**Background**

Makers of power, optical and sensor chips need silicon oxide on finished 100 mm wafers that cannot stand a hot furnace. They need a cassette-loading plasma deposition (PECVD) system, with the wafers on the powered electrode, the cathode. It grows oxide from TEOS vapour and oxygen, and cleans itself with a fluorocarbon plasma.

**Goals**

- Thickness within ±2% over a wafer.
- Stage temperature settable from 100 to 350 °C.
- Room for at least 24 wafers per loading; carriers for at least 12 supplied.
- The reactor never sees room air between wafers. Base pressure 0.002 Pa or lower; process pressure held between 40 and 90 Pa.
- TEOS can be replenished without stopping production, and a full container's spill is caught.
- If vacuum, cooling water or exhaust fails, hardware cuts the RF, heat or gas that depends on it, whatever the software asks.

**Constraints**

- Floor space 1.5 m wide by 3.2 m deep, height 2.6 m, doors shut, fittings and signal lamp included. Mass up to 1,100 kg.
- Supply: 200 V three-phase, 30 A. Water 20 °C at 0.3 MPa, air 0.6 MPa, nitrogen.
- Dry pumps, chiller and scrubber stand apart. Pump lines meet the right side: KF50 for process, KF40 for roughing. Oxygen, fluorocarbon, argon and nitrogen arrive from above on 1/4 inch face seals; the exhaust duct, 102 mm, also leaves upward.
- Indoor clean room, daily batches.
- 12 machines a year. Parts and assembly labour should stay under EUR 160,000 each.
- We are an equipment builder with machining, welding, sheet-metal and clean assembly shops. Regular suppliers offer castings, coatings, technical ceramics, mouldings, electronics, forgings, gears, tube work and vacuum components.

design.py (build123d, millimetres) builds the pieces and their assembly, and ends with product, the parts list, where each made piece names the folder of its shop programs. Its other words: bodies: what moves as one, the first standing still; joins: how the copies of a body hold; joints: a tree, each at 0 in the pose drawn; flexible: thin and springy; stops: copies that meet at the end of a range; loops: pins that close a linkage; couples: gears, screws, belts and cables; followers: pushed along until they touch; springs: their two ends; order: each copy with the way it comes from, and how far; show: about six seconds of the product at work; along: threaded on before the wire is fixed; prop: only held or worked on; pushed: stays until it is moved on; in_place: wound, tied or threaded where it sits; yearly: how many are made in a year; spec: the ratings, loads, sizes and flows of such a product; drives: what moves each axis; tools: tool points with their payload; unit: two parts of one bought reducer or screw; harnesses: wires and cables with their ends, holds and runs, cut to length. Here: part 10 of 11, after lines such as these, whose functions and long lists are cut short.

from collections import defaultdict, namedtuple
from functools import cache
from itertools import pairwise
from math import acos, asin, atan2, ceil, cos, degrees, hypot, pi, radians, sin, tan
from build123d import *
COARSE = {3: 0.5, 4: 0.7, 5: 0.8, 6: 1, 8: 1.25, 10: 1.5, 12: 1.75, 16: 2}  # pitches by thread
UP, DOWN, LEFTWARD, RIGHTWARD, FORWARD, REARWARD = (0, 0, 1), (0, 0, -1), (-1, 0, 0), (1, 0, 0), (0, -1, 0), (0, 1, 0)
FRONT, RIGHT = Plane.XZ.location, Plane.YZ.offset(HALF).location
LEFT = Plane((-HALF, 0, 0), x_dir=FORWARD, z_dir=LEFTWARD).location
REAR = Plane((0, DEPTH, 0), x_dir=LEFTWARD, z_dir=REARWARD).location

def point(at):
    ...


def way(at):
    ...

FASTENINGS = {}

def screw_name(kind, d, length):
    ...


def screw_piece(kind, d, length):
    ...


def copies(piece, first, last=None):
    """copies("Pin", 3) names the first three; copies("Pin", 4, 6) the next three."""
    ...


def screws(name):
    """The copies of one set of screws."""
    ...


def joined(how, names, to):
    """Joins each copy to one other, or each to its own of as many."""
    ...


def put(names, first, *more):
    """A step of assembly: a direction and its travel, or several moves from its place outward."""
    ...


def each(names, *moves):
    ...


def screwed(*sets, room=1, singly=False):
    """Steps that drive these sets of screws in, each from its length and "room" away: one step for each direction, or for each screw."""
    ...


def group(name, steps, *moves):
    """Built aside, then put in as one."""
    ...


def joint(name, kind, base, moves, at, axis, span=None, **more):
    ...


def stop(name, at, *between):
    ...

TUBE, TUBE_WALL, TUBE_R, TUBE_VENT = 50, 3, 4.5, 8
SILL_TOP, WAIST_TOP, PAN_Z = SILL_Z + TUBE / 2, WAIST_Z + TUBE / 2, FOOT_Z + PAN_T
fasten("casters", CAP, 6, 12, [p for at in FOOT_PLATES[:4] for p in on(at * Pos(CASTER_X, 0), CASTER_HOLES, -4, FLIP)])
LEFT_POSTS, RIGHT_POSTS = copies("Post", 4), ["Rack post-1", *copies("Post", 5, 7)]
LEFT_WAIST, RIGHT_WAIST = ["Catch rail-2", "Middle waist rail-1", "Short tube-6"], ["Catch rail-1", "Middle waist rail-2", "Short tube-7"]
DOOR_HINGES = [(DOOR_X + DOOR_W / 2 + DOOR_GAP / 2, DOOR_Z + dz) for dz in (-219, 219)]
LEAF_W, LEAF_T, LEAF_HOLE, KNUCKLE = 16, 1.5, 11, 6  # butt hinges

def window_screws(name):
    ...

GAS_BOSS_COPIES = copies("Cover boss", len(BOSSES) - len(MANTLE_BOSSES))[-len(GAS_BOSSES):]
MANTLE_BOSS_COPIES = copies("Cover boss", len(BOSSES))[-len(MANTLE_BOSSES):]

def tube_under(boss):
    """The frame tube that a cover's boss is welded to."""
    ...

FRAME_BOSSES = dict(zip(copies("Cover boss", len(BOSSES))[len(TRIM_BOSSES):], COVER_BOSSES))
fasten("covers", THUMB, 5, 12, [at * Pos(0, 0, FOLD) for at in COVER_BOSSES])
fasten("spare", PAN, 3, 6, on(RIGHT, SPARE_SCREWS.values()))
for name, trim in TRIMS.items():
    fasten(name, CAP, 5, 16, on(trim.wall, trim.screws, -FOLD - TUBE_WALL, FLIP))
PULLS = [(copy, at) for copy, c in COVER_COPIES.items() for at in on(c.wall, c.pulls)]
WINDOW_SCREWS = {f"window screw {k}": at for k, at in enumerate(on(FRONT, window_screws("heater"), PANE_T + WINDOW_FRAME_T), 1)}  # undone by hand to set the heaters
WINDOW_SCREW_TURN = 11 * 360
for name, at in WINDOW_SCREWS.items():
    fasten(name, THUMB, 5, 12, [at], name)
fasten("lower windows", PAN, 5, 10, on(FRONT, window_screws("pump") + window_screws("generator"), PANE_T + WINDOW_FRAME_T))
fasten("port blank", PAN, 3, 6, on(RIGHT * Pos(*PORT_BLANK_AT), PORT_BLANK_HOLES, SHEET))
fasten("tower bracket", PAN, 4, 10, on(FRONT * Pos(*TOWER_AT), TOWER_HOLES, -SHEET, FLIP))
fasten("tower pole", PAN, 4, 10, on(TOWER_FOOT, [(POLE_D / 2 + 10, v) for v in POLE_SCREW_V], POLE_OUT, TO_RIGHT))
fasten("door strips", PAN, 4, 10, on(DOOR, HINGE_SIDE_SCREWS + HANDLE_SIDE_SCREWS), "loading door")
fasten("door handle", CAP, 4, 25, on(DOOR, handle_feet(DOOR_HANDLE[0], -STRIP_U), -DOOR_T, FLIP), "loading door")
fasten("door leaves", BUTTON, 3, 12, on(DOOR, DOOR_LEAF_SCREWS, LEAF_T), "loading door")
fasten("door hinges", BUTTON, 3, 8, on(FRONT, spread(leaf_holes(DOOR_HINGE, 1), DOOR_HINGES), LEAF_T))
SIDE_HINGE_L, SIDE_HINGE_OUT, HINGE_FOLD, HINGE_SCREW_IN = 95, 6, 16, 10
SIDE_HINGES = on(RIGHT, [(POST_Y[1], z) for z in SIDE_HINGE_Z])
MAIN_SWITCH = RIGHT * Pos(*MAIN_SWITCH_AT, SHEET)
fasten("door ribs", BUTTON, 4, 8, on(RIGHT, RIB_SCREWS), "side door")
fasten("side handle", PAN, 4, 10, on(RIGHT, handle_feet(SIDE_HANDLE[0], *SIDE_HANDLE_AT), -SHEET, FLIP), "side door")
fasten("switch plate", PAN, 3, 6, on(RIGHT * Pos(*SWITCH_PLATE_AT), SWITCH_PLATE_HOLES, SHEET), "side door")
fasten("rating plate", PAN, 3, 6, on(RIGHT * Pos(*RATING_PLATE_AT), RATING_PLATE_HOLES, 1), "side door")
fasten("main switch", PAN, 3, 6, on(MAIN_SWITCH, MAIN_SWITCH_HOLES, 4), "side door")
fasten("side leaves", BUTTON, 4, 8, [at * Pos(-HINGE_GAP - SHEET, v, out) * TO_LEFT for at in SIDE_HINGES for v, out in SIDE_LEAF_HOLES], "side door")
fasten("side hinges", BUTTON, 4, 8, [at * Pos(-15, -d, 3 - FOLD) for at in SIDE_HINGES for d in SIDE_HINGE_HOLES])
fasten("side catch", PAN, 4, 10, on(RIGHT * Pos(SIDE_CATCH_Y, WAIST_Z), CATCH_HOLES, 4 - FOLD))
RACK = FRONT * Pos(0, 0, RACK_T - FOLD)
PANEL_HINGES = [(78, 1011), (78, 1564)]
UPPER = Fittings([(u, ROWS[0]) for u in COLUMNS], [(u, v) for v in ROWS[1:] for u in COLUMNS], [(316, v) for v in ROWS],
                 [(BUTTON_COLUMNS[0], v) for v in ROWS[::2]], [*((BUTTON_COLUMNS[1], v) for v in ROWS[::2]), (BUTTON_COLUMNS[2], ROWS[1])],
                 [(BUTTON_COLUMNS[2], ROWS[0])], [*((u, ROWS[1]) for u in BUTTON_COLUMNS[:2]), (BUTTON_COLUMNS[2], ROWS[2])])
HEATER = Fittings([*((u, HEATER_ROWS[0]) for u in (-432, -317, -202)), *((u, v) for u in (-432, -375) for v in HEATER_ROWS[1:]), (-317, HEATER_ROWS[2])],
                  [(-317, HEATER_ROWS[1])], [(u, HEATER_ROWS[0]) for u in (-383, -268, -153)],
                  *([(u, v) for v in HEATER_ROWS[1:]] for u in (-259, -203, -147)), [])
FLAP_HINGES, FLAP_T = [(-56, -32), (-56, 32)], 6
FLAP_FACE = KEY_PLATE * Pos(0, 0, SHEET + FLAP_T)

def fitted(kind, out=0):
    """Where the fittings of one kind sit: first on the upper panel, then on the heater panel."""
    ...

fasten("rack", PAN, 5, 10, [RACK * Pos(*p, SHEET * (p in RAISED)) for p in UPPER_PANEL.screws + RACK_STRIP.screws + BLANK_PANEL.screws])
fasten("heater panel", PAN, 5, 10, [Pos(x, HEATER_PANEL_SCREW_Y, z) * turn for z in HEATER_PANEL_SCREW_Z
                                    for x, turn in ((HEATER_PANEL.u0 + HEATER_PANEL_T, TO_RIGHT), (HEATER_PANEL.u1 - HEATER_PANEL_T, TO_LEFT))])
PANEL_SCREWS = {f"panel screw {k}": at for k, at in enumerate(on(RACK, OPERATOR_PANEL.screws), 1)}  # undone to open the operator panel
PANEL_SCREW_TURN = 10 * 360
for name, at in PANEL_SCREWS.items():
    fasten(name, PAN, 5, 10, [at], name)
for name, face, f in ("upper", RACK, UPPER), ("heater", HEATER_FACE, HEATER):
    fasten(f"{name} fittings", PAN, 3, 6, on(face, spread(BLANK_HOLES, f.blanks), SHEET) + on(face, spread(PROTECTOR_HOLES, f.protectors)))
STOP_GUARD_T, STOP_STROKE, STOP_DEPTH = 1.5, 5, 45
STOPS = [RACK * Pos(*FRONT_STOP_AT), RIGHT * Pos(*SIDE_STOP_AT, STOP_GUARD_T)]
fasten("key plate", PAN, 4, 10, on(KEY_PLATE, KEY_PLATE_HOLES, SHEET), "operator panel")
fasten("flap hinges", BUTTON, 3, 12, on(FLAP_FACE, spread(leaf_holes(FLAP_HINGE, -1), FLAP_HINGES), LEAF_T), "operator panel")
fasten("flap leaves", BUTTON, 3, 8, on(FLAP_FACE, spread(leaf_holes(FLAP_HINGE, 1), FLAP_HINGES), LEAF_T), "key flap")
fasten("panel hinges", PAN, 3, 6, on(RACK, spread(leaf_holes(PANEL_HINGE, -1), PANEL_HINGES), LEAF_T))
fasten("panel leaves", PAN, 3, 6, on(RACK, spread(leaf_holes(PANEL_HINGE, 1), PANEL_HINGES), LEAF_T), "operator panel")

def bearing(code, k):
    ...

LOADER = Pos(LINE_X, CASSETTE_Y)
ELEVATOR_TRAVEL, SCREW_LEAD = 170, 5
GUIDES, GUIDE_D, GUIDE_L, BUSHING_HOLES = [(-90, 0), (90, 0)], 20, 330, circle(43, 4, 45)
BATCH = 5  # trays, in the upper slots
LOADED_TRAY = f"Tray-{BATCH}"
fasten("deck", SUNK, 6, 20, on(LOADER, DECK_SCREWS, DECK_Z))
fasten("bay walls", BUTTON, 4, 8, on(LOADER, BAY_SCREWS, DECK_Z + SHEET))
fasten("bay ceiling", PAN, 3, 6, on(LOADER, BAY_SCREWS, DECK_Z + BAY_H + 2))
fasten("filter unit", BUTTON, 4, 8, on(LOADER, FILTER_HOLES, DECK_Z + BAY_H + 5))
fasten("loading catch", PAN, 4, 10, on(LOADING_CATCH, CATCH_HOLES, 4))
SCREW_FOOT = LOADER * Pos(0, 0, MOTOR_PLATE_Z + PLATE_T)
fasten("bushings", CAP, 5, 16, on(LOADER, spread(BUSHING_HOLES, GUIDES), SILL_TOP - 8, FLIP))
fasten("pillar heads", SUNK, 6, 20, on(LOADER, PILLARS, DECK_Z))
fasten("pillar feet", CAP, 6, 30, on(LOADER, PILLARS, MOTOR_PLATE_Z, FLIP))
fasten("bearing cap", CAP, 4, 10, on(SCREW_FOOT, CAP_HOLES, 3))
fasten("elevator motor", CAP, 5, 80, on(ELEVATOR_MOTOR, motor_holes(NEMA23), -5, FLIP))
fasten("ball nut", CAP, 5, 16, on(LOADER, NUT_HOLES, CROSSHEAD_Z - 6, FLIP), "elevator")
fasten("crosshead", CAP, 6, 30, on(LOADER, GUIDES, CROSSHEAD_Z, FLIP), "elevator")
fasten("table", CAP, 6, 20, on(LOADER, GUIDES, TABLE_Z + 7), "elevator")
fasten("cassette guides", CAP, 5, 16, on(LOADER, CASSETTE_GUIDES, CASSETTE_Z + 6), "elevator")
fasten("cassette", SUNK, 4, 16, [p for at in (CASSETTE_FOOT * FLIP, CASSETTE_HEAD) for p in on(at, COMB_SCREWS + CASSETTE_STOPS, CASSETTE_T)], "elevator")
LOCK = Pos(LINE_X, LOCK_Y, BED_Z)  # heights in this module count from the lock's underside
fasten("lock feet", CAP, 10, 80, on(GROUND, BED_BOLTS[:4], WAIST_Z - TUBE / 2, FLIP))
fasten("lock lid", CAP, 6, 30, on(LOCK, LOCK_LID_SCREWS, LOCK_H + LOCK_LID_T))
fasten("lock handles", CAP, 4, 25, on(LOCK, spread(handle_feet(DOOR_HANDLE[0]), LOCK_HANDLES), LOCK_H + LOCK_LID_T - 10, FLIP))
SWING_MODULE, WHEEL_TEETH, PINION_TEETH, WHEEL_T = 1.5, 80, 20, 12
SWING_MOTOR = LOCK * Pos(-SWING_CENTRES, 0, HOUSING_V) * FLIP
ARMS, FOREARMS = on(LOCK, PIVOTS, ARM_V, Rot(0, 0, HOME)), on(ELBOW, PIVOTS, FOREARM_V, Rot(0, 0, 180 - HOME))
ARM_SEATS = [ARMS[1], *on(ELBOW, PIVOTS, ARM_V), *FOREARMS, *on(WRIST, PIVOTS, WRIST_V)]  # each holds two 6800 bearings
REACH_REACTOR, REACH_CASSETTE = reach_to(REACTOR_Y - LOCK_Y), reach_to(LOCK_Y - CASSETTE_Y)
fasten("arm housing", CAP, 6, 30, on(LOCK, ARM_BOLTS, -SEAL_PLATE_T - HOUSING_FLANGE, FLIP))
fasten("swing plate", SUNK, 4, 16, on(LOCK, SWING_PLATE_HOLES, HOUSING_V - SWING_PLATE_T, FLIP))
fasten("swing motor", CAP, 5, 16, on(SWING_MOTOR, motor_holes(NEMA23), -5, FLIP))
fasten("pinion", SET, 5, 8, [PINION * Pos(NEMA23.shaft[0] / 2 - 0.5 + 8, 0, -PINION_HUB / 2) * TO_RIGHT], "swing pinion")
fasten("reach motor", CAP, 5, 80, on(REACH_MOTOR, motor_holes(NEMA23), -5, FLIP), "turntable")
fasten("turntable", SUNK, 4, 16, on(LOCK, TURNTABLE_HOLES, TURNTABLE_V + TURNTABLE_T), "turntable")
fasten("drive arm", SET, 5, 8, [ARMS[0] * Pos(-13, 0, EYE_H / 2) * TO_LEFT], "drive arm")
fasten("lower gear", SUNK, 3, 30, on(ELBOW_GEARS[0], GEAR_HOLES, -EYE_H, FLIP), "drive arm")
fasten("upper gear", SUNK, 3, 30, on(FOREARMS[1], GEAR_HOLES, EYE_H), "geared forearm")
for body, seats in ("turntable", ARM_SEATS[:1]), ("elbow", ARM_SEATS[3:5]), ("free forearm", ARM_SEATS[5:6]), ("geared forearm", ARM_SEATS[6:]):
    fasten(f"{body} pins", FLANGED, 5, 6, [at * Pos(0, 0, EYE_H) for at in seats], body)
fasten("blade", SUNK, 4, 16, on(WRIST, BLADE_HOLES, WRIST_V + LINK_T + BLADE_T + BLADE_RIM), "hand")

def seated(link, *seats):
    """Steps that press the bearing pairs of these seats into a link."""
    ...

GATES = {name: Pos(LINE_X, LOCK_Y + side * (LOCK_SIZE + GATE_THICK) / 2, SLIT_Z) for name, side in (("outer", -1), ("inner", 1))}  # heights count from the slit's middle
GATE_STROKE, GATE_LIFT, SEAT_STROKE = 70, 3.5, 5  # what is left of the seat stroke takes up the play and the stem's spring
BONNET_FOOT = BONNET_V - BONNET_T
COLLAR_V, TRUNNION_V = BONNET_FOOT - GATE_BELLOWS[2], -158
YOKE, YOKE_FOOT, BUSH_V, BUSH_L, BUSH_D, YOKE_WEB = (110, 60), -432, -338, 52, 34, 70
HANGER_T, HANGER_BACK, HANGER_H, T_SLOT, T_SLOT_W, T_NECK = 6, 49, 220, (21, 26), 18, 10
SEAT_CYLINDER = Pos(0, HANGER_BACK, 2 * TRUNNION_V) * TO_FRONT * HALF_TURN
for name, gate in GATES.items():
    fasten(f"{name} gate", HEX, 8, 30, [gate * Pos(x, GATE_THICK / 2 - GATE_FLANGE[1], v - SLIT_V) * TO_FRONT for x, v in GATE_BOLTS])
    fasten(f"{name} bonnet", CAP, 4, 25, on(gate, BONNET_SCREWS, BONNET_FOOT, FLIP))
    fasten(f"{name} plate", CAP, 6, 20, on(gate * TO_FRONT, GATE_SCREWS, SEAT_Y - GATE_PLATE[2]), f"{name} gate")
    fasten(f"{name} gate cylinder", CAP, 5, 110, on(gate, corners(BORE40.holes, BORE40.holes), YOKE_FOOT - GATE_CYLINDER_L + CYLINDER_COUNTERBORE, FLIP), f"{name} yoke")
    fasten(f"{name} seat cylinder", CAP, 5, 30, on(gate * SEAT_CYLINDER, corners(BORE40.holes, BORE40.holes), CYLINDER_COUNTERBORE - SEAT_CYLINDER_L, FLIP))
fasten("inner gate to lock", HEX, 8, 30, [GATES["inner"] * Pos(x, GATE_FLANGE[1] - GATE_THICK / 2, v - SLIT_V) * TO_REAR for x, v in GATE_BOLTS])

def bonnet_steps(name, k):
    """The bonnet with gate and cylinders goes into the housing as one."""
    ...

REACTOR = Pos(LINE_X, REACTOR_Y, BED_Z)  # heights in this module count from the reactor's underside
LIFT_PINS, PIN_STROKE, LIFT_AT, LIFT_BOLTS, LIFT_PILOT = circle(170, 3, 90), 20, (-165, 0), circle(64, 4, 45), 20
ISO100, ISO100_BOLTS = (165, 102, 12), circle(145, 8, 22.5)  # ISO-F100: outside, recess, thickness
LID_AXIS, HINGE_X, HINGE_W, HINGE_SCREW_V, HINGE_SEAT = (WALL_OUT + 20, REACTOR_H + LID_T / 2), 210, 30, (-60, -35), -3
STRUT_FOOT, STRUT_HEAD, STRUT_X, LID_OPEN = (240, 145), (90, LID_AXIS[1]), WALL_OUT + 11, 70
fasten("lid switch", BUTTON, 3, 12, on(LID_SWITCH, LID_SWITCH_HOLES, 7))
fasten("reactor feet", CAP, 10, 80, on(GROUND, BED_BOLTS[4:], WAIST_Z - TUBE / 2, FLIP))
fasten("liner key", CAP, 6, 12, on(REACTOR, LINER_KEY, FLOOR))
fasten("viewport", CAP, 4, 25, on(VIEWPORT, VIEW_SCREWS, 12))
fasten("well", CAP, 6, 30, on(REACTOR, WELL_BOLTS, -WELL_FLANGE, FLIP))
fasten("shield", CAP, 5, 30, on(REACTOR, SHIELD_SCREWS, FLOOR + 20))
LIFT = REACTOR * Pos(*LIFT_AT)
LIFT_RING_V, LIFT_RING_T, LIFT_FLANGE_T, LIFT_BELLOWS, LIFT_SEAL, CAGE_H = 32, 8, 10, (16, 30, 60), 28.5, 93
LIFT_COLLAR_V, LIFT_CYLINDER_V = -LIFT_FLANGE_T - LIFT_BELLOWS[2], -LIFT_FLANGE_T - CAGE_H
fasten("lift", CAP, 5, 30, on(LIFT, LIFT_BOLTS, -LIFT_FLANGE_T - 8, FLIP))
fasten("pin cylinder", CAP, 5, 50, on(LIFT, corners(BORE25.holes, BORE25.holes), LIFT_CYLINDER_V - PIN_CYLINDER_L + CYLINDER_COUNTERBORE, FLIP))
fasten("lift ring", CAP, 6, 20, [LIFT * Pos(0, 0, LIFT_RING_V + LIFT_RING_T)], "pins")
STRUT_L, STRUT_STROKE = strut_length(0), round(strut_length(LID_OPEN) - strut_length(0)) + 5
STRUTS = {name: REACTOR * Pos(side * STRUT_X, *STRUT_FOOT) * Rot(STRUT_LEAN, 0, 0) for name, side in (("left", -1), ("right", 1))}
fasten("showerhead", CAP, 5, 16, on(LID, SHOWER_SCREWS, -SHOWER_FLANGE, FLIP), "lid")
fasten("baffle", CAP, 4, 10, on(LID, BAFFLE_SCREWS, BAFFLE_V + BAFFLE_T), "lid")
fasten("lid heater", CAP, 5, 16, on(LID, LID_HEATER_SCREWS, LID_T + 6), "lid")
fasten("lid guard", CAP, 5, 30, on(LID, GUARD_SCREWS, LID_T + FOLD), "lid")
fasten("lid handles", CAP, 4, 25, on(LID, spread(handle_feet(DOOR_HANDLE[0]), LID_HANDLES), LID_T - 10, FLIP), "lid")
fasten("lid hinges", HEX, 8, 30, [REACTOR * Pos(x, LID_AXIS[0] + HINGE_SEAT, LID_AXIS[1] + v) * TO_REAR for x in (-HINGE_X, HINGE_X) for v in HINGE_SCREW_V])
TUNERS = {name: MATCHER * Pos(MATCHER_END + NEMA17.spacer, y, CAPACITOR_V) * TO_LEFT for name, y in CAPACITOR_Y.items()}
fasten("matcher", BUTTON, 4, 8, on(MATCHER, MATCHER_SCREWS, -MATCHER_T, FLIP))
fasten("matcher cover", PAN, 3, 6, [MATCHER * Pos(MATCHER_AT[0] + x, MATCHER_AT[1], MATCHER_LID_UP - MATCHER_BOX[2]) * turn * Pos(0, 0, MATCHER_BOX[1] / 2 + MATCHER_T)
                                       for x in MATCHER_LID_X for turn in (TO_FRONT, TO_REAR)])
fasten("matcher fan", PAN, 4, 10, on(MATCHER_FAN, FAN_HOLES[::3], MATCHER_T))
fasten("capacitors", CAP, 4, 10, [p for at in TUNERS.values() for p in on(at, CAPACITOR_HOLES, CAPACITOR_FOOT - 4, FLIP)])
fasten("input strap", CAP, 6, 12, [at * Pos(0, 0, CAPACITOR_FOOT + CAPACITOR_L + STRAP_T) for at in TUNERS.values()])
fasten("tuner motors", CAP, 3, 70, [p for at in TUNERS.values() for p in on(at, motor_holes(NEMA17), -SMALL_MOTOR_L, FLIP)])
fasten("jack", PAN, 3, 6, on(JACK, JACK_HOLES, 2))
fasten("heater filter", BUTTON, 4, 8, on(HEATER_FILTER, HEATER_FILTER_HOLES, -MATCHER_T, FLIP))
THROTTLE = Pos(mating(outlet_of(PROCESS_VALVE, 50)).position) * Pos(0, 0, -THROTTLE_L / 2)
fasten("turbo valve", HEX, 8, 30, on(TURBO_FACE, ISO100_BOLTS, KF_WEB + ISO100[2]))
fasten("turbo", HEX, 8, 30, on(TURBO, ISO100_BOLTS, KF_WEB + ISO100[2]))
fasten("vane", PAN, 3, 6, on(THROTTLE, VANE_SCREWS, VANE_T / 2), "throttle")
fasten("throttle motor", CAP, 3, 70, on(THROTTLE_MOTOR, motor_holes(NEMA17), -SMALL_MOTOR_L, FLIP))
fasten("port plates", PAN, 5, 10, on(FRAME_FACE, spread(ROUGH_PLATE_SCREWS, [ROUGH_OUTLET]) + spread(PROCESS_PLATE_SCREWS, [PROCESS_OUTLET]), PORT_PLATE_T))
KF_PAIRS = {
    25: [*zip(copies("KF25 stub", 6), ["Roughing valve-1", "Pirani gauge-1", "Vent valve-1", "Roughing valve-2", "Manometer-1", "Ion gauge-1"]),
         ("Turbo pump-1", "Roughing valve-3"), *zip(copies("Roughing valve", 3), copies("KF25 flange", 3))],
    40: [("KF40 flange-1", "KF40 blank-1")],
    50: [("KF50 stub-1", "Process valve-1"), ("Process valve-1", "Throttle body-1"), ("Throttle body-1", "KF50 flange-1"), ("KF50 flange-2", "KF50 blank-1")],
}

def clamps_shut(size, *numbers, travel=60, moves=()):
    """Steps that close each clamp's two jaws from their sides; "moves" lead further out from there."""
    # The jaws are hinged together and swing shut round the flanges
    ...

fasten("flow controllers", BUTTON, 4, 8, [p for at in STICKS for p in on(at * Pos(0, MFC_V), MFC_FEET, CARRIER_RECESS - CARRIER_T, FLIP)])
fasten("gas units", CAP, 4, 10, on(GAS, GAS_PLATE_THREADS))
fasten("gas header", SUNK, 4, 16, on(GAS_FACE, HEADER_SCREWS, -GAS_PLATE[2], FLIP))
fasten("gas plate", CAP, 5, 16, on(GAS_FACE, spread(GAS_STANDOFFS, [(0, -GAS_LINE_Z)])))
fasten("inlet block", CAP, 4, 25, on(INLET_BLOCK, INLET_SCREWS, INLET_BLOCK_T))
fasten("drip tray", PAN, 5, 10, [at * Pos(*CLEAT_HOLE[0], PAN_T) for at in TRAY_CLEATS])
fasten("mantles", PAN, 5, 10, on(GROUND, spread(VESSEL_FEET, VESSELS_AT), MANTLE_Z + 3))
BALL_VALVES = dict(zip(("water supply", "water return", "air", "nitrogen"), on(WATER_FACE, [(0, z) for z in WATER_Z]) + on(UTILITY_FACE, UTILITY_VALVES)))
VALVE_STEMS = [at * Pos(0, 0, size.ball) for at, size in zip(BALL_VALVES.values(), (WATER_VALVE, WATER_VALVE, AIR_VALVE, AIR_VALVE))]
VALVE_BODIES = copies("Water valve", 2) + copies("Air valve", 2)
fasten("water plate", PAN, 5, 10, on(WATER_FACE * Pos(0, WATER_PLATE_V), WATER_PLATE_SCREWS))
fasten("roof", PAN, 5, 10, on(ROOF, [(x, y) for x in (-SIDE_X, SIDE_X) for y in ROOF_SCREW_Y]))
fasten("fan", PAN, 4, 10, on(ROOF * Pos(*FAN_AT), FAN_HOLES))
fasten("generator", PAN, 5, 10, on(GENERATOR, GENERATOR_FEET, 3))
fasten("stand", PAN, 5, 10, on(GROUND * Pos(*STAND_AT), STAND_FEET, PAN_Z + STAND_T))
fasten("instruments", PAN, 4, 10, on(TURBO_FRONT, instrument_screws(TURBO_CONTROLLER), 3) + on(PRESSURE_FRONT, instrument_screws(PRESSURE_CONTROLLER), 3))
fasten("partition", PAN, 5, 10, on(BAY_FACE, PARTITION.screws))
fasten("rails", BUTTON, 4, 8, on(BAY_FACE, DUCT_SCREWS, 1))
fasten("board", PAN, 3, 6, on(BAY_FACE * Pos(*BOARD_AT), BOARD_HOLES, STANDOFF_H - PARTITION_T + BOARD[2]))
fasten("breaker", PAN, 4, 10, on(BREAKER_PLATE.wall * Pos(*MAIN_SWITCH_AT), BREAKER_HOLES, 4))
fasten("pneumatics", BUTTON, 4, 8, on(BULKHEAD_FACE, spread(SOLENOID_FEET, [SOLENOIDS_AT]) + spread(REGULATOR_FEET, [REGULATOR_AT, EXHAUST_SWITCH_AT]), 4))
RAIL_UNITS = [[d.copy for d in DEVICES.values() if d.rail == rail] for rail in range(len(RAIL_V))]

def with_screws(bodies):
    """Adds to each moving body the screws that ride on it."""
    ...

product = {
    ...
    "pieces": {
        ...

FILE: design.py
        **{screw_name(*f[:3]): screw_piece(*f[:3]) for f in FASTENINGS.values()},
    },
    "bodies": with_screws({
        "heater window": ["Heater pane-1", "Heater window frame-1"],
        "loading door": ["Door pane-1", "Hinge strip-1", "Handle strip-1", "Door backing-1", "Door backing-3", "Door handle-1", *copies("Door hinge leaf", 2)],
        "side door": ["Side door-1", *copies("Door rib", 2), "Side handle-1", *copies("Side hinge leaf", 5), "Switch plate-1", "Main switch base-1", "Door release-1",
            "Rating plate-1", "Stop switch-2", "Stop nut-2", "Stop guard-1", "Earth stud-3"],
        "main switch": ["Main switch knob-1"],
        "breaker": ["Breaker shaft-1"],
        "operator panel": ["Operator panel-1", "On button-1", "Off button-1", "Touch panel-1", "Touch screen-1", "Sounder-1", "Hour meter-1", "Stop switch-1",
            "Stop nut-1", "Key plate-1", "Key pocket-1", "Key switch-1", "Stop nut-3", "Flap packer-1", *copies("Flap hinge", 2),
            *copies("Panel hinge leaf", 2), "Panel lacing bar-1", "Earth stud-4"],
        "front stop": ["Stop button-1"],
        "side stop": ["Stop button-2"],
        "key flap": ["Key flap-1", *copies("Flap hinge leaf", 2)],
        "elevator": ["Elevator table-1", *copies("Cassette guide", 4), *copies("Cassette pin", 2), *copies("Guide shaft", 2), *copies("Elevator buffer", 4),
            "Crosshead-1", "Ball nut-1", *copies("Cassette plate", 2), *copies("Cassette comb", 2), *copies("Cassette stop", 2), *copies("Tray", BATCH - 1)],
        "elevator screw": ["Ball screw-1", "Screw lock nut-1", *copies("Inner ring 6001", 2), "Elevator motor shaft-1", "Coupling-1"],
        "turntable": ["Reach seal-1", "Swing circlip-1", "Reach sensor-1", *copies("Inner ring 6008", 2), "Swing shaft-1", "Swing wheel-1", "Reach motor-1", "Motor spacer-2",
            *copies("Outer ring 6802", 2), "Turntable-1", "Pivot pin-1", "Inner ring 6800-1", "Inner ring 6800-2"],
        "swing pinion": ["Swing pinion-1", "Swing motor shaft-1"],
        "drive arm": ["Reach motor shaft-1", "Coupling-2", *copies("Inner ring 6802", 2), "Reach shaft-1", *copies("Reach circlip", 2), "Drive arm-1", "Elbow gear-1", "Outer ring 6800-3",
            "Outer ring 6800-4"],
        "idler arm": ["Idler arm-1", "Outer ring 6800-1", "Outer ring 6800-2", "Outer ring 6800-5", "Outer ring 6800-6"],
        "elbow": ["Elbow link-1", *copies("Elbow pin", 2), *copies("Elbow spacer", 2), *copies("Inner ring 6800", 3, 10)],
        "free forearm": ["Forearm-1", "Pivot pin-2", "Inner ring 6800-11", "Inner ring 6800-12", "Outer ring 6800-7", "Outer ring 6800-8"],
        "geared forearm": ["Forearm-2", "Elbow gear-2", "Pivot pin-3", "Inner ring 6800-13", "Inner ring 6800-14", "Outer ring 6800-9", "Outer ring 6800-10"],
        "hand": [*copies("Outer ring 6800", 11, 14), "Wrist-1", "Blade-1", LOADED_TRAY, *copies("Wafer", 3)],
        "outer gate": ["Gate plate-1", "Gate seal-1", "Gate stem-1", "Gate rod-1"],
        "inner gate": ["Gate plate-2", "Gate seal-2", "Gate stem-2", "Gate rod-2"],
        "outer yoke": ["Gate yoke-1", "Stem bush-1", "Gate cylinder-1", *copies("Trunnion", 2)],
        "inner yoke": ["Gate yoke-2", "Stem bush-2", "Gate cylinder-2", *copies("Trunnion", 3, 4)],
        "outer seat rod": ["Seat rod-1"],
        "inner seat rod": ["Seat rod-2"],
        "pins": ["Lift ring-1", *copies("Lift pin", 3), "Lift rod-1", "Pin cylinder rod-1"],
        "lid": ["Reactor lid-1", *copies("Lid plug", 2), "Showerhead-1", "Baffle-1", "Lid heater-1", "Lid guard-1", *copies("Guard spacer", 4),
            *copies("Lid handle", 2), *copies("Lid pin", 2), "Strut stud-2", "Strut stud-4"],
        "left strut": ["Strut tube-1"],
        "right strut": ["Strut tube-2"],
        "left strut rod": ["Strut rod-1"],
        "right strut rod": ["Strut rod-2"],
        "load": ["Capacitor shaft-1", "Insulating shaft-1", "Small motor shaft-1", "Small coupling-1"],
        "tune": ["Capacitor shaft-2", "Insulating shaft-2", "Small motor shaft-2", "Small coupling-2"],
        "throttle": ["Throttle shaft-1", "Throttle vane-1", "Throttle seal-1", "Inner ring 686-1", "Throttle clip-1", "Small motor shaft-3", "Small coupling-3"],
        "water supply": ["Valve handle-1"],
        "water return": ["Valve handle-2"],
        "air": ["Valve handle-3"],
        "nitrogen": ["Valve handle-4"],
        **{name: [] for name in WINDOW_SCREWS},
        **{name: [] for name in PANEL_SCREWS},
    }),
    "joins": [
        # The frame is MIG welded; floors and bulkhead are stitched on.
        *[j for k, posts, waist in ((1, LEFT_POSTS, LEFT_WAIST), (2, RIGHT_POSTS, RIGHT_WAIST)) for j in (
            *joined("weld", posts + copies("Cross rail", 5) + [f"Foot plate-{k + n}" for n in (0, 2, 4)] + [f"Short tube-{k + 3}"], f"Long rail-{k}"),
            *joined("weld", posts + ["Head rail-1"] + copies("Cross rail", 9, 11), f"Long rail-{k + 2}"),
            *joined("weld", waist + waist, posts[:3] + posts[1:]),
            *joined("weld", copies("Cross rail", 6, 8), [posts[0], *posts[2:]]),
            *joined("weld", copies("Bearer", 4) + [f"Short tube-{k + 3}"], [waist[0], posts[1], waist[1], waist[1], waist[1]]))],
        *joined("weld", copies("Foot plate", 6), [f"Cross rail-{k}" for k in (1, 1, 4, 4, 2, 2)]), *joined("weld", copies("Foot boss", 6), copies("Foot plate", 6)),
        *joined("weld", copies("Short tube", 3) * 2, ["Cross rail-5", "Cross rail-5", "Long rail-2", "Bearer-1", "Bearer-1", "Catch rail-1"]),
        *joined("weld", copies("Deck rail", 2) + ["Mullion-1"], "Cross rail-6"), *joined("weld", copies("Deck rail", 2), copies("Short tube", 2)),
        *joined("weld", ["Mullion-1", "Partition post-1", "Partition post-1"], ["Head rail-1", "Bearer-2", "Cross rail-9"]),
        *joined("weld", copies("Bed pad", 8), sorted(copies("Bearer", 4) * 2)),
        *joined("weld", ["Front floor-1", "Middle floor-1", "Rear floor-1"] * 2 + ["Front floor-1"], [f"Cross rail-{k}" for k in (1, 2, 3, 2, 3, 4, 5)]),
        *joined("weld", ["Post-3", "Post-6", "Cross rail-7", "Cross rail-10"], "Bulkhead-1"),
        # Bosses are stud welded.
        *[[name, tube_under(at), "weld"] for name, at in FRAME_BOSSES.items()],
        *joined("weld", copies("Cover boss", 10), ["Header-1"] * 2 + ["Corner trim-1"] * 2 + ["Side trim-1"] * 3 + ["Side trim-2"] * 3),
        *joined("snap", copies("Recessed pull", len(PULLS)), [cover for cover, at in PULLS]), ["Door release-1", "Switch plate-1", "snap"],
        *joined("press", copies("Clinch nut", 12), ["Upper skin-1"] * 4 + ["Lower skin-1"] * 8),
        ["Heater pane-1", "Heater window frame-1", "glue"], ["Name plate-1", "Header-1", "glue"],
        *[j for piece, kind in (("Temperature controller", "controllers"), ("Green button", "green"), ("Red button", "red"), ("White button", "white"), ("Hole plug", "plugs"))
          for j in joined("snap", copies(piece, len(fitted(kind))), ["Upper panel-1"] * len(getattr(UPPER, kind)) + ["Heater panel-1"] * len(getattr(HEATER, kind)))],
        *joined("snap", ["Touch panel-1", "On button-1", "Off button-1", "Sounder-1", "Hour meter-1"], "Operator panel-1"), ["Key pocket-1", "Key plate-1", "weld"],
        ["Touch screen-1", "Touch panel-1", "glue"],
        ["Catch plate-1", "Cross rail-6", "weld"], *joined("press", copies("Cassette pin", 2), "Elevator table-1"), ["Cassette plate-1", "Elevator table-1", "rests"],
        *joined("press", copies("Inner ring 6001", 2), "Ball screw-1"), *joined("press", copies("Outer ring 6001", 2), "Motor plate-1"),
        *joined("clamp", ["Ball screw-1", "Elevator motor shaft-1"], "Coupling-1"), *joined("press", copies("Elevator buffer", 4), copies("Guide shaft", 2) * 2),
        *[j for comb in copies("Cassette comb", 2) for j in joined("rests", copies("Tray", BATCH - 1), comb)], *joined("rests", copies("Wafer", 3), LOADED_TRAY),
        *joined("press", copies("Inner ring 6008", 2) + copies("Outer ring 6802", 2) + ["Reach seal-1"], "Swing shaft-1"), *joined("press", copies("Outer ring 6008", 2), "Arm housing-1"),
        *joined("press", copies("Inner ring 6802", 2), "Reach shaft-1"), ["Swing seal-1", "Seal plate-1", "press"], *joined("clamp", ["Reach shaft-1", "Reach motor shaft-1"], "Coupling-2"),
        ["Swing circlip-1", "Swing shaft-1", "snap"], *joined("snap", copies("Reach circlip", 2), "Reach shaft-1"), [LOADED_TRAY, "Blade-1", "rests"],
        *joined("press", copies("Pivot pin", 3) + copies("Elbow pin", 2), ["Turntable-1", "Forearm-1", "Forearm-2", "Elbow link-1", "Elbow link-1"]),
        *[j for k in (0, 1) for j in joined("press", copies("Inner ring 6800", 14)[k::2], ["Pivot pin-1", *copies("Elbow pin", 2) * 2, "Pivot pin-2", "Pivot pin-3"])],
        *[j for k in (0, 1) for j in joined("press", copies("Outer ring 6800", 14)[k::2], ["Idler arm-1", "Drive arm-1", "Idler arm-1", *copies("Forearm", 2), "Wrist-1", "Wrist-1"])],
        # Each bellows is also welded to its stem's collar; that end moves, so it stands under the springs
        *joined("weld", copies("Gate bellows", 2) + copies("Gate hanger", 2), copies("Gate bonnet", 2) * 2), *joined("press", copies("Stem bush", 2), copies("Gate yoke", 2)),
        *joined("glue", copies("Gate seal", 2), copies("Gate plate", 2)),  # the gate's seal is bonded into its groove
        # The stage is TIG welded round its rim and its pin holes, with the heater shut in.
        # The lift bellows is also welded to the rod's collar; that end stands under the springs
        *joined("weld", ["Stage plate-1", "Stage stem-1"], "Stage base-1"), ["Lift flange-1", "Lift bellows-1", "weld"], *joined("weld", copies("Lid plug", 2), "Reactor lid-1"),
        *joined("rests", ["Liner-1", "Reactor lid seal-1", "Gas seal-1"], "Reactor body-1"),  # the lid seal is also caught by its dovetail, and the liner keyed by a screw
        ["Edge ring-1", "Stage plate-1", "rests"],
        *joined("rests", copies("Lift pin", 3), "Lift ring-1"), *joined("press", copies("Lid pin", 2), "Reactor lid-1"),
        *joined("press", copies("Insulating shaft", 2), copies("Capacitor shaft", 2)),
        *joined("solder", ["Capacitor-2", "Output strap-1"], "Matching coil-1"), ["RF jack-1", "Input strap-1", "solder"],
        # Vacuum welds are TIG, and leak tested.
        *joined("weld", copies("Gate roof", 2), copies("Gate housing", 2)),
        *joined("weld", copies("KF25 stub", 6) + ["KF50 stub-1"], ["Lock body-1"] * 3 + ["Reactor body-1"] * 4), ["KF50 flange-1", "Process pipe-1", "weld"],
        *joined("weld", ["Process pipe-1", "Process port plate-1", "KF50 flange-2"], "Process bellows-1"),
        *joined("weld", [*copies("Riser bellows", 3), "Manifold cap-1", "KF40 flange-1", "Roughing port plate-1"], "Roughing manifold-1"),
        *joined("weld", copies("KF25 flange", 3) + copies("Riser bellows", 3), [*copies("Roughing riser", 2), "Foreline riser-1"] * 2),
        *[[f"KF{size} {jaw}-{k}", flange, "clamp"] for size, pairs in KF_PAIRS.items() for k, pair in enumerate(pairs, 1) for flange in pair for jaw in ("clamp", "clamp jaw")],
        *joined("clamp", [*copies("Small motor shaft", 3), *copies("Insulating shaft", 2), "Throttle shaft-1"], copies("Small coupling", 3) * 2),
        ["Inner ring 686-1", "Throttle shaft-1", "press"], ["Outer ring 686-1", "Throttle body-1", "press"], ["Throttle clip-1", "Throttle shaft-1", "snap"],
        # Gas lines are TIG welded, their butt joints with an orbital head.
        *joined("weld", [*copies("Gas valve", 6), "Header plug-1", "Delivery tube-1"], "Gas header-1"), ["Inlet block-1", "Delivery tube-1", "weld"],
        *joined("weld", copies("Gas valve", 7, 12), copies("Supply tube", 4) + copies("Vapour tube", 2)), *joined("weld", copies("Gas inlet", 4) + copies("Seal gland", 2), copies("Supply tube", 4) + copies("Vapour tube", 2)),
        *joined("weld", copies("Vessel bottom", 2) + copies("Vessel head", 2), copies("Vessel shell", 2) * 2), *joined("weld", copies("Vessel valve", 4) + copies("Level sensor", 2), sorted(copies("Vessel head", 2) * 2) + copies("Vessel head", 2)),
        *joined("weld", MANTLE_BOSS_COPIES + copies("Tray cleat", 2), "Drip tray-1"),
        *joined("rests", copies("Vessel bottom", 2), copies("Heating mantle", 2)), *joined("weld", ["Long rail-2", "Post-7"], "Utility plate-1"), ["Duct collar-1", "Rear roof-1", "weld"],
        ["Line heater-1", "Delivery tube-1", "press"], ["Header jacket-1", "Gas header-1", "press"], *joined("press", copies("Vapour jacket", 2), copies("Vapour tube", 2)),  # only the silicone's own grip
        *joined("weld", GAS_BOSS_COPIES, "Bulkhead-1"),
        *[j for k, row in enumerate(RAIL_UNITS, 1) for j in joined("snap", row, f"DIN rail-{k}")], *joined("press", copies("Board standoff", 4), "Partition-1"),
        *joined("weld", ["Rack post-1", "Short tube-3"], "Breaker plate-1"),
        *[j for k in (1, 2) for j in joined("weld", copies("Bearer", 2, 4), f"Cable trough-{k}")],
        ["Upper lacing bar-1", "Head rail-1", "weld"], ["Heater lacing bar-1", "Post-1", "weld"], ["Heater lacing bar-1", "Mullion-1", "weld"], ["Panel lacing bar-1", "Operator panel-1", "weld"],
        *joined("weld", copies("Earth stud", 6), ["Breaker plate-1", "Breaker plate-1", "Side door-1", "Operator panel-1", "Upper panel-1", "Heater panel-1"]),
        *joined("snap", copies("Grommet", 5), ["Bulkhead-1"] * 4 + ["Partition-1"]), ["Tower grommet-1", "Upper skin-1", "snap"],
    ],
    "joints": [
        joint("heater window", "slide", "frame", "heater window", FRONT * Pos(*window_screws("heater")[0]), FORWARD, (0, 6), comes_out=True,
              after={name: WINDOW_SCREW_TURN for name in WINDOW_SCREWS}),

        *[joint(name, "screw", "frame", name, at, FORWARD, (0, WINDOW_SCREW_TURN), pitch=COARSE[5], comes_out=True) for name, at in WINDOW_SCREWS.items()],
        # Both doors swing freely once they are pulled off the magnets that hold them shut
        joint("loading door", "hinge", "frame", "loading door", FRONT * Pos(*DOOR_HINGES[0], KNUCKLE / 2), UP, (0, 173), holds_by="hand"),
        joint("side door", "hinge", "frame", "side door", SIDE_HINGES[2] * Pos(0, 0, SIDE_HINGE_OUT), UP, (0, 120), holds_by="hand", after={"main switch": 90}),
        joint("main switch", "hinge", "side door", "main switch", MAIN_SWITCH, RIGHTWARD, (0, 90), holds_by=["Main switch base-1", "Main switch knob-1"]),
        joint("breaker", "hinge", "frame", "breaker", MAIN_SWITCH, RIGHTWARD, (0, 90), holds_by=["Main breaker-1", "Breaker shaft-1"]),
        joint("operator panel", "hinge", "frame", "operator panel", RACK * Pos(*PANEL_HINGES[0], KNUCKLE / 2), DOWN, (0, 149), holds_by="hand",
              after={name: PANEL_SCREW_TURN for name in PANEL_SCREWS}),
        *[joint(name, "screw", "frame", name, at, FORWARD, (0, PANEL_SCREW_TURN), pitch=0.8, comes_out=True) for name, at in PANEL_SCREWS.items()],
        joint("key flap", "hinge", "operator panel", "key flap", FLAP_FACE * Pos(*FLAP_HINGES[0], KNUCKLE / 2), DOWN, (0, 90), holds_by=["Flap hinge-1", "Flap hinge leaf-1"]),
        joint("front stop", "slide", "operator panel", "front stop", STOPS[0], REARWARD, (0, STOP_STROKE), holds_by=["Stop switch-1", "Stop button-1"]),
        joint("side stop", "slide", "side door", "side stop", STOPS[1], LEFTWARD, (0, STOP_STROKE), holds_by=["Stop switch-2", "Stop button-2"]),
        joint("elevator", "slide", "frame", "elevator", LOADER * Pos(*GUIDES[0], SILL_TOP), UP, (0, ELEVATOR_TRAVEL)),
        joint("elevator screw", "hinge", "frame", "elevator screw", SCREW_FOOT, UP),
        joint("swing", "hinge", "frame", "turntable", LOCK, UP, (0, 180)),
        joint("swing pinion", "hinge", "frame", "swing pinion", SWING_MOTOR, UP),
        # The arm also reaches into the cassette, at a swing of 180 degrees with the outer gate open
        joint("reach", "hinge", "turntable", "drive arm", ARMS[0], UP, (0, REACH_REACTOR), after={"swing": 0, "inner seat": GATE_LIFT, "inner gate": GATE_STROKE}),
        joint("idler", "hinge", "turntable", "idler arm", ARMS[1], UP),
        joint("elbow", "hinge", "drive arm", "elbow", ARM_SEATS[1], UP),
        joint("geared forearm", "hinge", "elbow", "geared forearm", FOREARMS[1], UP),
        joint("free forearm", "hinge", "elbow", "free forearm", FOREARMS[0], UP),
        joint("wrist", "hinge", "geared forearm", "hand", ARM_SEATS[6], UP),
        *[j for name, gate in GATES.items() for j in (
            joint(f"{name} seat", "slide", "frame", f"{name} seat rod", gate * SEAT_CYLINDER, REARWARD, (0, GATE_LIFT)),
            joint(f"{name} rock", "hinge", "frame", f"{name} yoke", gate * Pos(0, 0, TRUNNION_V), RIGHTWARD),
            joint(f"{name} gate", "slide", f"{name} yoke", f"{name} gate", gate * Pos(0, 0, BUSH_V), DOWN, (0, GATE_STROKE), after={f"{name} seat": GATE_LIFT}))],
        joint("pins", "slide", "frame", "pins", LIFT * Pos(0, 0, LIFT_CYLINDER_V), UP, (0, PIN_STROKE)),
        # The lid's pins also float upright in their slots, so that the vacuum seats it evenly
        joint("lid", "hinge", "frame", "lid", REACTOR * Pos(0, *LID_AXIS), LEFTWARD, (0, LID_OPEN), holds_by=["Strut tube-1", "Strut rod-1"]),
        *[j for name, at in STRUTS.items() for j in (
            joint(f"{name} strut", "hinge", "frame", f"{name} strut", at, RIGHTWARD),
            joint(f"{name} strut rod", "slide", f"{name} strut", f"{name} strut rod", at, way(at)))],
        *[joint(name, "hinge", "frame", name, at, way(at), (0, 3600)) for name, at in TUNERS.items()],
        joint("throttle", "hinge", "frame", "throttle", THROTTLE, RIGHTWARD, (0, 90)),
        *[joint(name, "hinge", "frame", name, at * Pos(0, 15), UP, (0, 90), holds_by=pair) for name, at, *pair in zip(BALL_VALVES, VALVE_STEMS, VALVE_BODIES, copies("Valve handle", 4))],
    ],
    "stops": [
        *[stop(name, end, f"Stop switch-{k}", f"Stop button-{k}") for k, name in enumerate(("front stop", "side stop"), 1) for end in (0, STOP_STROKE)],
        stop("operator panel", 0, "Operator panel-1", "Rack post-1"), stop("key flap", 0, "Key flap-1", "Key plate-1"), stop("side door", 0, "Side door-1", "Side door catch-1"),
        stop("elevator", 0, "Elevator buffer-1", "Deck-1"), stop("elevator", ELEVATOR_TRAVEL, "Elevator buffer-3", "Ball bushing-1"),
        *[stop(f"{name} seat", 0, f"Gate plate-{k}", f"Gate housing-{k}") for k, name in enumerate(GATES, 1)],
        *[stop(f"{name} seat", GATE_LIFT, f"Seat cylinder-{k}", f"Seat rod-{k}") for k, name in enumerate(GATES, 1)],
        *[stop(f"{name} gate", end, f"Gate cylinder-{k}", f"Gate rod-{k}") for k, name in enumerate(GATES, 1) for end in (0, GATE_STROKE)],
        *[stop("pins", end, "Pin cylinder-1", "Pin cylinder rod-1") for end in (0, PIN_STROKE)],
        stop("lid", 0, "Reactor lid-1", "Reactor body-1"), stop("lid", LID_OPEN, "Reactor lid-1", "Lid hinge-1"),
        stop("loading door", 0, "Door backing-3", "Loading door catch-1"),
    ],
    "loops": [
        {"between": ["idler arm", "elbow"], "at": point(ARM_SEATS[2]), "axis": UP},
        {"between": ["free forearm", "hand"], "at": point(ARM_SEATS[5]), "axis": UP},
        *[{"between": [f"{name} yoke", f"{name} seat rod"], "type": "slot", "along": UP, "at": point(gate * Pos(0, sum(T_SLOT) / 2, 2 * TRUNNION_V)), "axis": RIGHTWARD}
          for name, gate in GATES.items()],
        *[{"between": [f"{name} strut rod", "lid"], "at": point(at * Pos(0, 0, STRUT_L)), "axis": RIGHTWARD} for name, at in STRUTS.items()],
    ],
    "couples": [
        {"follows": "elevator screw", "drive": "elevator", "ratio": -360 / SCREW_LEAD, "between": ["Ball screw-1", "Ball nut-1"], "unit": True},
        {"follows": "swing pinion", "drive": "swing", "ratio": -WHEEL_TEETH / PINION_TEETH, "between": ["Swing pinion-1", "Swing wheel-1"]},
        {"follows": "geared forearm", "drive": "reach", "ratio": -1, "between": ["Elbow gear-2", "Elbow gear-1"]},
    ],
    "followers": [{"joint": "breaker", "between": ["Breaker shaft-1", "Main switch knob-1"], "pushed": True}],
    "springs": [
        *[{"copy": f"Gate bellows-{k}", "from": [f"{name} gate", point(gate * Pos(0, 0, COLLAR_V))], "to": ["frame", point(gate * Pos(0, 0, BONNET_FOOT))]}
          for k, (name, gate) in enumerate(GATES.items(), 1)],
        {"copy": "Lift bellows-1", "from": ["pins", point(LIFT * Pos(0, 0, LIFT_COLLAR_V))], "to": ["frame", point(LIFT * Pos(0, 0, -LIFT_FLANGE_T))]},
    ],
    "drives": [
        {"joint": "elevator", "by": ["Elevator motor-1", "Elevator motor shaft-1"], "rated": 600, "peak": 1200, "speed": 40, "brake": True},
        {"joint": "swing", "by": ["Swing motor-1", "Swing motor shaft-1"], "rated": 2.5, "peak": 3.4, "speed": 60, "brake": False},
        {"joint": "reach", "by": ["Reach motor-1", "Reach motor shaft-1"], "rated": 2.5, "peak": 3, "speed": 45, "brake": False},
        *[{"joint": f"{name} seat", "by": [f"Seat cylinder-{k}", f"Seat rod-{k}"], "rated": 520, "peak": 620, "speed": 10, "brake": False} for k, name in enumerate(GATES, 1)],
        *[{"joint": f"{name} gate", "by": [f"Gate cylinder-{k}", f"Gate rod-{k}"], "rated": 520, "peak": 620, "speed": 70, "brake": True}
          for k, name in enumerate(GATES, 1)],  # the brake is the cylinder's end lock, which holds only at the top of the stroke
        {"joint": "pins", "by": ["Pin cylinder-1", "Pin cylinder rod-1"], "rated": 185, "peak": 240, "speed": 20, "brake": False},
        *[{"joint": name, "by": [f"Small motor-{k}", f"Small motor shaft-{k}"], "rated": 0.25, "peak": 0.3, "speed": speed, "brake": False}
          for k, (name, speed) in enumerate((("load", 1800), ("tune", 1800), ("throttle", 90)), 1)],
    ],
    "order": [
        # Frame
        put("Long rail-1", UP), put(copies("Cross rail", 5), UP), put("Long rail-2", RIGHTWARD), put(copies("Foot plate", 6), UP), put(copies("Foot boss", 6), DOWN),
        put(["Front floor-1", "Middle floor-1", "Rear floor-1"], UP), put(LEFT_POSTS + RIGHT_POSTS + copies("Short tube", 5), UP),
        put(copies("Cross rail", 6, 8), UP), put(copies("Deck rail", 2), UP), put("Bulkhead-1", UP), put(LEFT_WAIST, LEFTWARD), put(RIGHT_WAIST, RIGHTWARD), put("Bearer-1", UP),
        *group("bearers", [put("Cable trough-1", UP), put(copies("Bearer", 2, 4), UP), put("Cable trough-2", DOWN)], UP),
        put(copies("Bed pad", 8) + ["Mullion-1", "Partition post-1"], UP), put(copies("Long rail", 3, 4), UP), put(["Head rail-1", *copies("Cross rail", 9, 11)], UP),
        *[put([name for name, at in FRAME_BOSSES.items() if way(at) == way(wall)], way(wall)) for wall in (FRONT, RIGHT, LEFT, REAR)],
        put("Catch plate-1", UP),
        put("Utility plate-1", RIGHTWARD), put(GAS_BOSS_COPIES, REARWARD),
        put("Breaker plate-1", LEFTWARD), put(copies("Earth stud", 2), RIGHTWARD),
        put(["Upper lacing bar-1", "Heater lacing bar-1"], (0, 30, 0), (0, 0, -60)), put(copies("Grommet", 4), FORWARD, 30),
        put(copies("Foot nut", 6), DOWN), put(copies("Levelling foot", 6), DOWN), *[put([f"Caster fork-{k}", f"Caster wheel-{k}"], DOWN) for k in (1, 2, 3, 4)], *screwed("casters"),
        # Trims
        *group("header", [put("Header-1", UP), put(copies("Cover boss", 2), REARWARD), put("Name plate-1", FORWARD)], FORWARD), *screwed("Header", room=TUBE),
        *group("corner trim", [put("Corner trim-1", UP), put(copies("Cover boss", 3, 4), REARWARD)], FORWARD), *screwed("Corner trim", room=TUBE),
        *group("right trim", [put("Side trim-1", UP), put(copies("Cover boss", 5, 7), LEFTWARD)], RIGHTWARD),
        *group("left trim", [put("Side trim-2", UP), put(copies("Cover boss", 8, 10), RIGHTWARD)], LEFTWARD), *screwed("Right trim", "Left trim", room=TUBE),
        # Reactor
        *group("reactor", [
            put("Reactor body-1", UP), put("KF25 stub-4", DOWN), put(copies("KF25 stub", 5, 6), REARWARD), put("KF50 stub-1", RIGHTWARD),
            *group("well", [put("Stem well-1", UP), put(["Well seal-1", "Stem seal-1"], UP), put("Stem insulator-1", UP, 120)], DOWN), *screwed("well"),
            put(copies("Hose fitting", 7, 8), REARWARD, 20), put("Port plug-1", RIGHTWARD, 20),
            *group("pin lift", [
                put("Lift flange-1", UP), *each(["Lift bellows-1", "Lift rod-1", "Lift cage-1"], DOWN, 150), put(["Pin cylinder-1", "Pin cylinder rod-1"], DOWN),
                *screwed("pin cylinder"), put("Lift seal-1", UP)], DOWN),
            put("Lift ring-1", UP, 200), put("Shield-1", UP, 200), *screwed("lift", "lift ring", "shield", "liner key"),
            *group("stage", [put("Stage plate-1", UP), put("Stage heater-1", DOWN), *each(["Stage base-1", "Stage stem-1", "Stem seal-2"], DOWN, 300)], UP, 400),
            put(copies("Lift pin", 3) + ["Edge ring-1", "Liner-1"], UP, 200), put("Insulating washer-1", DOWN),
            *each(["Viewport seal-1", "Viewport glass-1", "Viewport seal-2", "Viewport ring-1"], LEFTWARD), *screwed("viewport"), put(["Reactor lid seal-1", "Gas seal-1"], UP),
            *group("lid", [
                put("Reactor lid-1", UP), put("Lid plug-1", REARWARD), put("Lid plug-2", RIGHTWARD), put("Lid pin-1", LEFTWARD), put("Lid pin-2", RIGHTWARD),
                *group("showerhead", [*each(["Showerhead-1", "Baffle-1"], UP), *screwed("baffle")], DOWN),
                put(["Lid heater-1", *copies("Lid handle", 2), *copies("Guard spacer", 4)], UP),
                *screwed("showerhead", "lid heater", "lid handles"), put("Lid guard-1", UP), *screwed("lid guard")], UP),
            put(["Lid hinge-1", "Lid switch-1"], LEFTWARD), put("Lid hinge-2", RIGHTWARD), *screwed("lid hinges", "lid switch"),
            put(["Strut tube-1", "Strut rod-1", "Strut stud-1", "Strut stud-2"], LEFTWARD), put(["Strut tube-2", "Strut rod-2", "Strut stud-3", "Strut stud-4"], (13, 0, 0), (0, 0, 300))],
            (0, 0, 200), (-800, 0, 0)),
        *screwed("reactor feet"),
        *group("matcher", [
            put("Matcher case-1", UP),
            *group("network", [
                put("Input strap-1", UP), *[put([f"Capacitor-{k}", f"Capacitor shaft-{k}"], RIGHTWARD) for k in (1, 2)],
                put(copies("Insulating shaft", 2), RIGHTWARD), put("Matching coil-1", UP), put("Output strap-1", UP),
                put(["Load mount-1", "Tune mount-1"], RIGHTWARD), *screwed("capacitors", "input strap")], (-25, 0, 0), (0, 0, -200)),
            put("Heater filter-1", (20, 0, 0), (0, 0, -150)), put("RF jack-1", REARWARD), put(copies("Small coupling", 2), RIGHTWARD), put(copies("Small motor spacer", 2), RIGHTWARD),
            *[put([f"Small motor-{k}", f"Small motor shaft-{k}"], RIGHTWARD) for k in (1, 2)], *screwed("heater filter", "jack", "tuner motors")], DOWN, 200),
        *screwed("matcher", room=240), put("Stem nut-1", DOWN, 200),
        *group("matcher cover", [put("Matcher cover-1", UP), put("Cabinet fan-2", DOWN), *screwed("matcher fan")], DOWN), *screwed("matcher cover"), put("RF plug-1", REARWARD, 30),
        *group("inner gate", [*each(["Gate housing-2", "Gate roof-2"], UP), put("Gate face seal-2", REARWARD), put("Gate face seal-3", FORWARD)], (0, -10, 0), (0, 0, 300)),
        *screwed("inner gate"), *bonnet_steps("inner", 2),
        # Vacuum lines
        put("ISO100 ring-1", RIGHTWARD),
        *group("turbo", [
            *each(["Turbo pump-1", "ISO100 ring-2", "Turbo valve-1"], UP), *screwed("turbo", singly=True),
            *each(["KF25 ring-7", "Roughing valve-3"], RIGHTWARD), *clamps_shut(25, 7)], (20, 0, 0), (0, 0, 400)),
        *[put(copy, (31, 0, 0), (0, 60 if v > 0 else -60, 0)) for copy, (u, v) in zip(screws("turbo valve"), ISO100_BOLTS)],
        *each(["KF25 ring-4", "Roughing valve-2"], DOWN),
        *each(["KF25 ring-5", "KF25 ring-6", "Manometer-1", "Ion gauge-1"], (0, 10, 0), (0, 0, 300)), *clamps_shut(25, 4, moves=[(100, 0, 0), (0, -30, 0)]), *clamps_shut(25, 5, 6),
        *each(["KF50 ring-1", "Process valve-1"], RIGHTWARD), put("KF50 ring-2", DOWN),
        *group("throttle", [
            put("Throttle body-1", UP),
            *group("throttle shaft", [put("Throttle shaft-1", UP), put("Throttle seal-1", RIGHTWARD), put(bearing(686, 1), RIGHTWARD), put("Throttle clip-1", UP, 20)], RIGHTWARD), put("Throttle vane-1", UP),
            *each(["Small coupling-3", "Small motor spacer-3"], RIGHTWARD), put(["Small motor-3", "Small motor shaft-3"], RIGHTWARD), *screwed("vane", "throttle motor")], DOWN, 250),
        put("KF50 ring-3", DOWN),
        *group("process pipe", [put("Process pipe-1", UP), put("KF50 flange-1", UP), *each(["Process bellows-1", "Process port plate-1", "KF50 flange-2"], RIGHTWARD)], (0, 0, -85), (600, 0, 0)),
        *each(["KF50 ring-4", "KF50 blank-1"], RIGHTWARD), *clamps_shut(50, 1, 2, 4), *clamps_shut(50, 3, travel=42, moves=[(150, 0, 0), (0, 0, -100)]), put(["KF25 ring-9", "KF25 ring-10"], FORWARD, 30),
        *group("roughing manifold", [
            put("Roughing manifold-1", UP), put(copies("Riser bellows", 3), UP), put([*copies("Roughing riser", 2), "Foreline riser-1"], UP), put("Manifold cap-1", LEFTWARD), put("KF25 flange-1", FORWARD),
            put(["KF25 flange-2", "KF25 flange-3"], REARWARD), *each(["Roughing port plate-1", "KF40 flange-1"], RIGHTWARD)], (0, -8, 0), (0, 0, -200), (200, 0, 0), (0, 100, 0), (700, 0, 0)),
        *screwed("port plates"), *each(["KF40 ring-1", "KF40 blank-1"], RIGHTWARD), *each(["KF25 ring-8", "Roughing valve-1"], FORWARD), put("KF25 ring-1", UP),
        *clamps_shut(40, 1), *clamps_shut(25, 8, travel=22, moves=[(0, 0, -110)]), *clamps_shut(25, 9, 10, travel=30, moves=[(0, 0, -110)]),
        # Load lock
        *group("lock", [
            put("Lock body-1", UP), put(copies("KF25 stub", 3), DOWN),
            *group("seal plate", [put("Seal plate-1", UP), put("Swing seal-1", DOWN), put("Seal plate ring-1", UP)], DOWN),
            *group("arm drive", [
                put("Arm housing-1", UP), put(bearing(6008, 1), DOWN), put("Bearing spacer-1", UP), put(bearing(6008, 2), UP),
                *group("swing plate", [put("Swing plate-1", UP), put(["Swing motor-1", "Swing motor shaft-1"], UP), put("Swing sensor-1", UP), *screwed("swing motor")], DOWN), *screwed("swing plate"),
                put("Swing shaft-1", DOWN, 200), put("Swing circlip-1", UP), put(bearing(6802, 1), DOWN), put(bearing(6802, 2), UP),
                *group("reach shaft", each(["Reach shaft-1", "Reach circlip-1"], DOWN), DOWN, 200), *each(["Reach circlip-2", "Reach seal-1"], UP),
                *each(["Swing wheel-1", "Coupling-2", "Motor spacer-2"], DOWN), put(["Reach motor-1", "Reach motor shaft-1"], DOWN), *screwed("reach motor"),
                put("Reach sensor-1", LEFTWARD)], DOWN),
            *screwed("arm housing", singly=True), put("Swing pinion-1", DOWN), *screwed("pinion"),
            put("Turntable-1", UP), *screwed("turntable"), put("Pivot pin-1", UP),
            *group("linkage", [
                put("Elbow link-1", UP), put(copies("Elbow pin", 2), UP),
                *group("idler arm", seated("Idler arm-1", 0, 2), UP),
                *group("drive arm", [*seated("Drive arm-1", 1), put("Elbow gear-1", UP), *screwed("lower gear")], UP), put(copies("Elbow spacer", 2), UP),
                *group("geared forearm", [*seated("Forearm-2", 4), put("Pivot pin-3", UP), put("Elbow gear-2", DOWN), *screwed("upper gear")], UP),
                *group("free forearm", [*seated("Forearm-1", 3), put("Pivot pin-2", UP)], UP),
                *group("hand", [*seated("Wrist-1", 5, 6), put("Blade-1", UP), *screwed("blade")], UP),
                *screwed("elbow pins", "free forearm pins", "geared forearm pins")], UP, 150),
            *screwed("drive arm", room=80), *screwed("turntable pins", room=16),
            put(LOADED_TRAY, UP), put(copies("Wafer", 3), UP), put("Lock lid seal-1", UP),
            *group("lock lid", [put("Lock lid-1", UP), put(copies("Lid handle", 3, 4), UP), *screwed("lock handles")], UP), *screwed("lock lid")],
            (0, 0, 350), (0, -200, 0), (-800, 0, 0)),
        *each(screws("lock feet")[:3], (0, 0, -81), (0, 70, 0)), put(screws("lock feet")[3], (0, 0, -200), (150, 0, 0)), *screwed("inner gate to lock"),
        *each(["KF25 ring-2", "KF25 ring-3", "Pirani gauge-1", "Vent valve-1"], DOWN), *clamps_shut(25, 1, 2, 3, travel=30),
        *group("outer gate", [*each(["Gate housing-1", "Gate roof-1"], UP), put("Gate face seal-1", REARWARD), *bonnet_steps("outer", 1)], (0, -100, 0), (0, 0, 500), (0, -600, 0)),
        *screwed("outer gate"),
        # Elevator and loading bay
        *group("elevator", [
            put("Motor plate-1", UP), put(bearing(6001, 1), UP), put(bearing(6001, 2), UP), put(["Bearing cap-1", "Elevator sensor-1"], UP), *screwed("bearing cap"),
            *group("ball screw", [put(["Ball screw-1", "Ball nut-1"], UP), put("Crosshead-1", UP, 300), *screwed("ball nut")], UP),
            *each(["Screw lock nut-1", "Coupling-1", "Motor spacer-1"], DOWN), put(["Elevator motor-1", "Elevator motor shaft-1"], DOWN), *screwed("elevator motor"),
            put(copies("Guide shaft", 2) + copies("Pillar", 4), UP), put(copies("Elevator buffer", 3, 4), UP, 400), *screwed("crosshead", "pillar feet"),
            *group("deck", [put("Deck-1", UP), put(copies("Ball bushing", 2), DOWN), *screwed("bushings")], UP, 200), *screwed("pillar heads")], (0, 0, 850), (0, 150, 0)),
        *screwed("deck"), put([*copies("Elevator buffer", 2), *copies("Bay side", 2), "Bay back-1"], UP), *screwed("bay walls", room=100),
        put("Elevator table-1", (0, 0, 30), (0, -20, 0), (0, 0, 700)), put(copies("Cassette pin", 2) + copies("Cassette guide", 4), UP), *screwed("table", "cassette guides"),
        *each(["Bay ceiling-1", "Filter unit-1"], UP), put("Loading door catch-1", FORWARD), *screwed("bay ceiling", "filter unit", "loading catch"),
        # Gas, water and air
        *group("drip tray", [put("Drip tray-1", UP), put(MANTLE_BOSS_COPIES + copies("Tray cleat", 2), UP)], (0, 0, 20), (0, 700, 0)), *screwed("drip tray"),
        put(copies("Heating mantle", 2), UP), *screwed("mantles"),
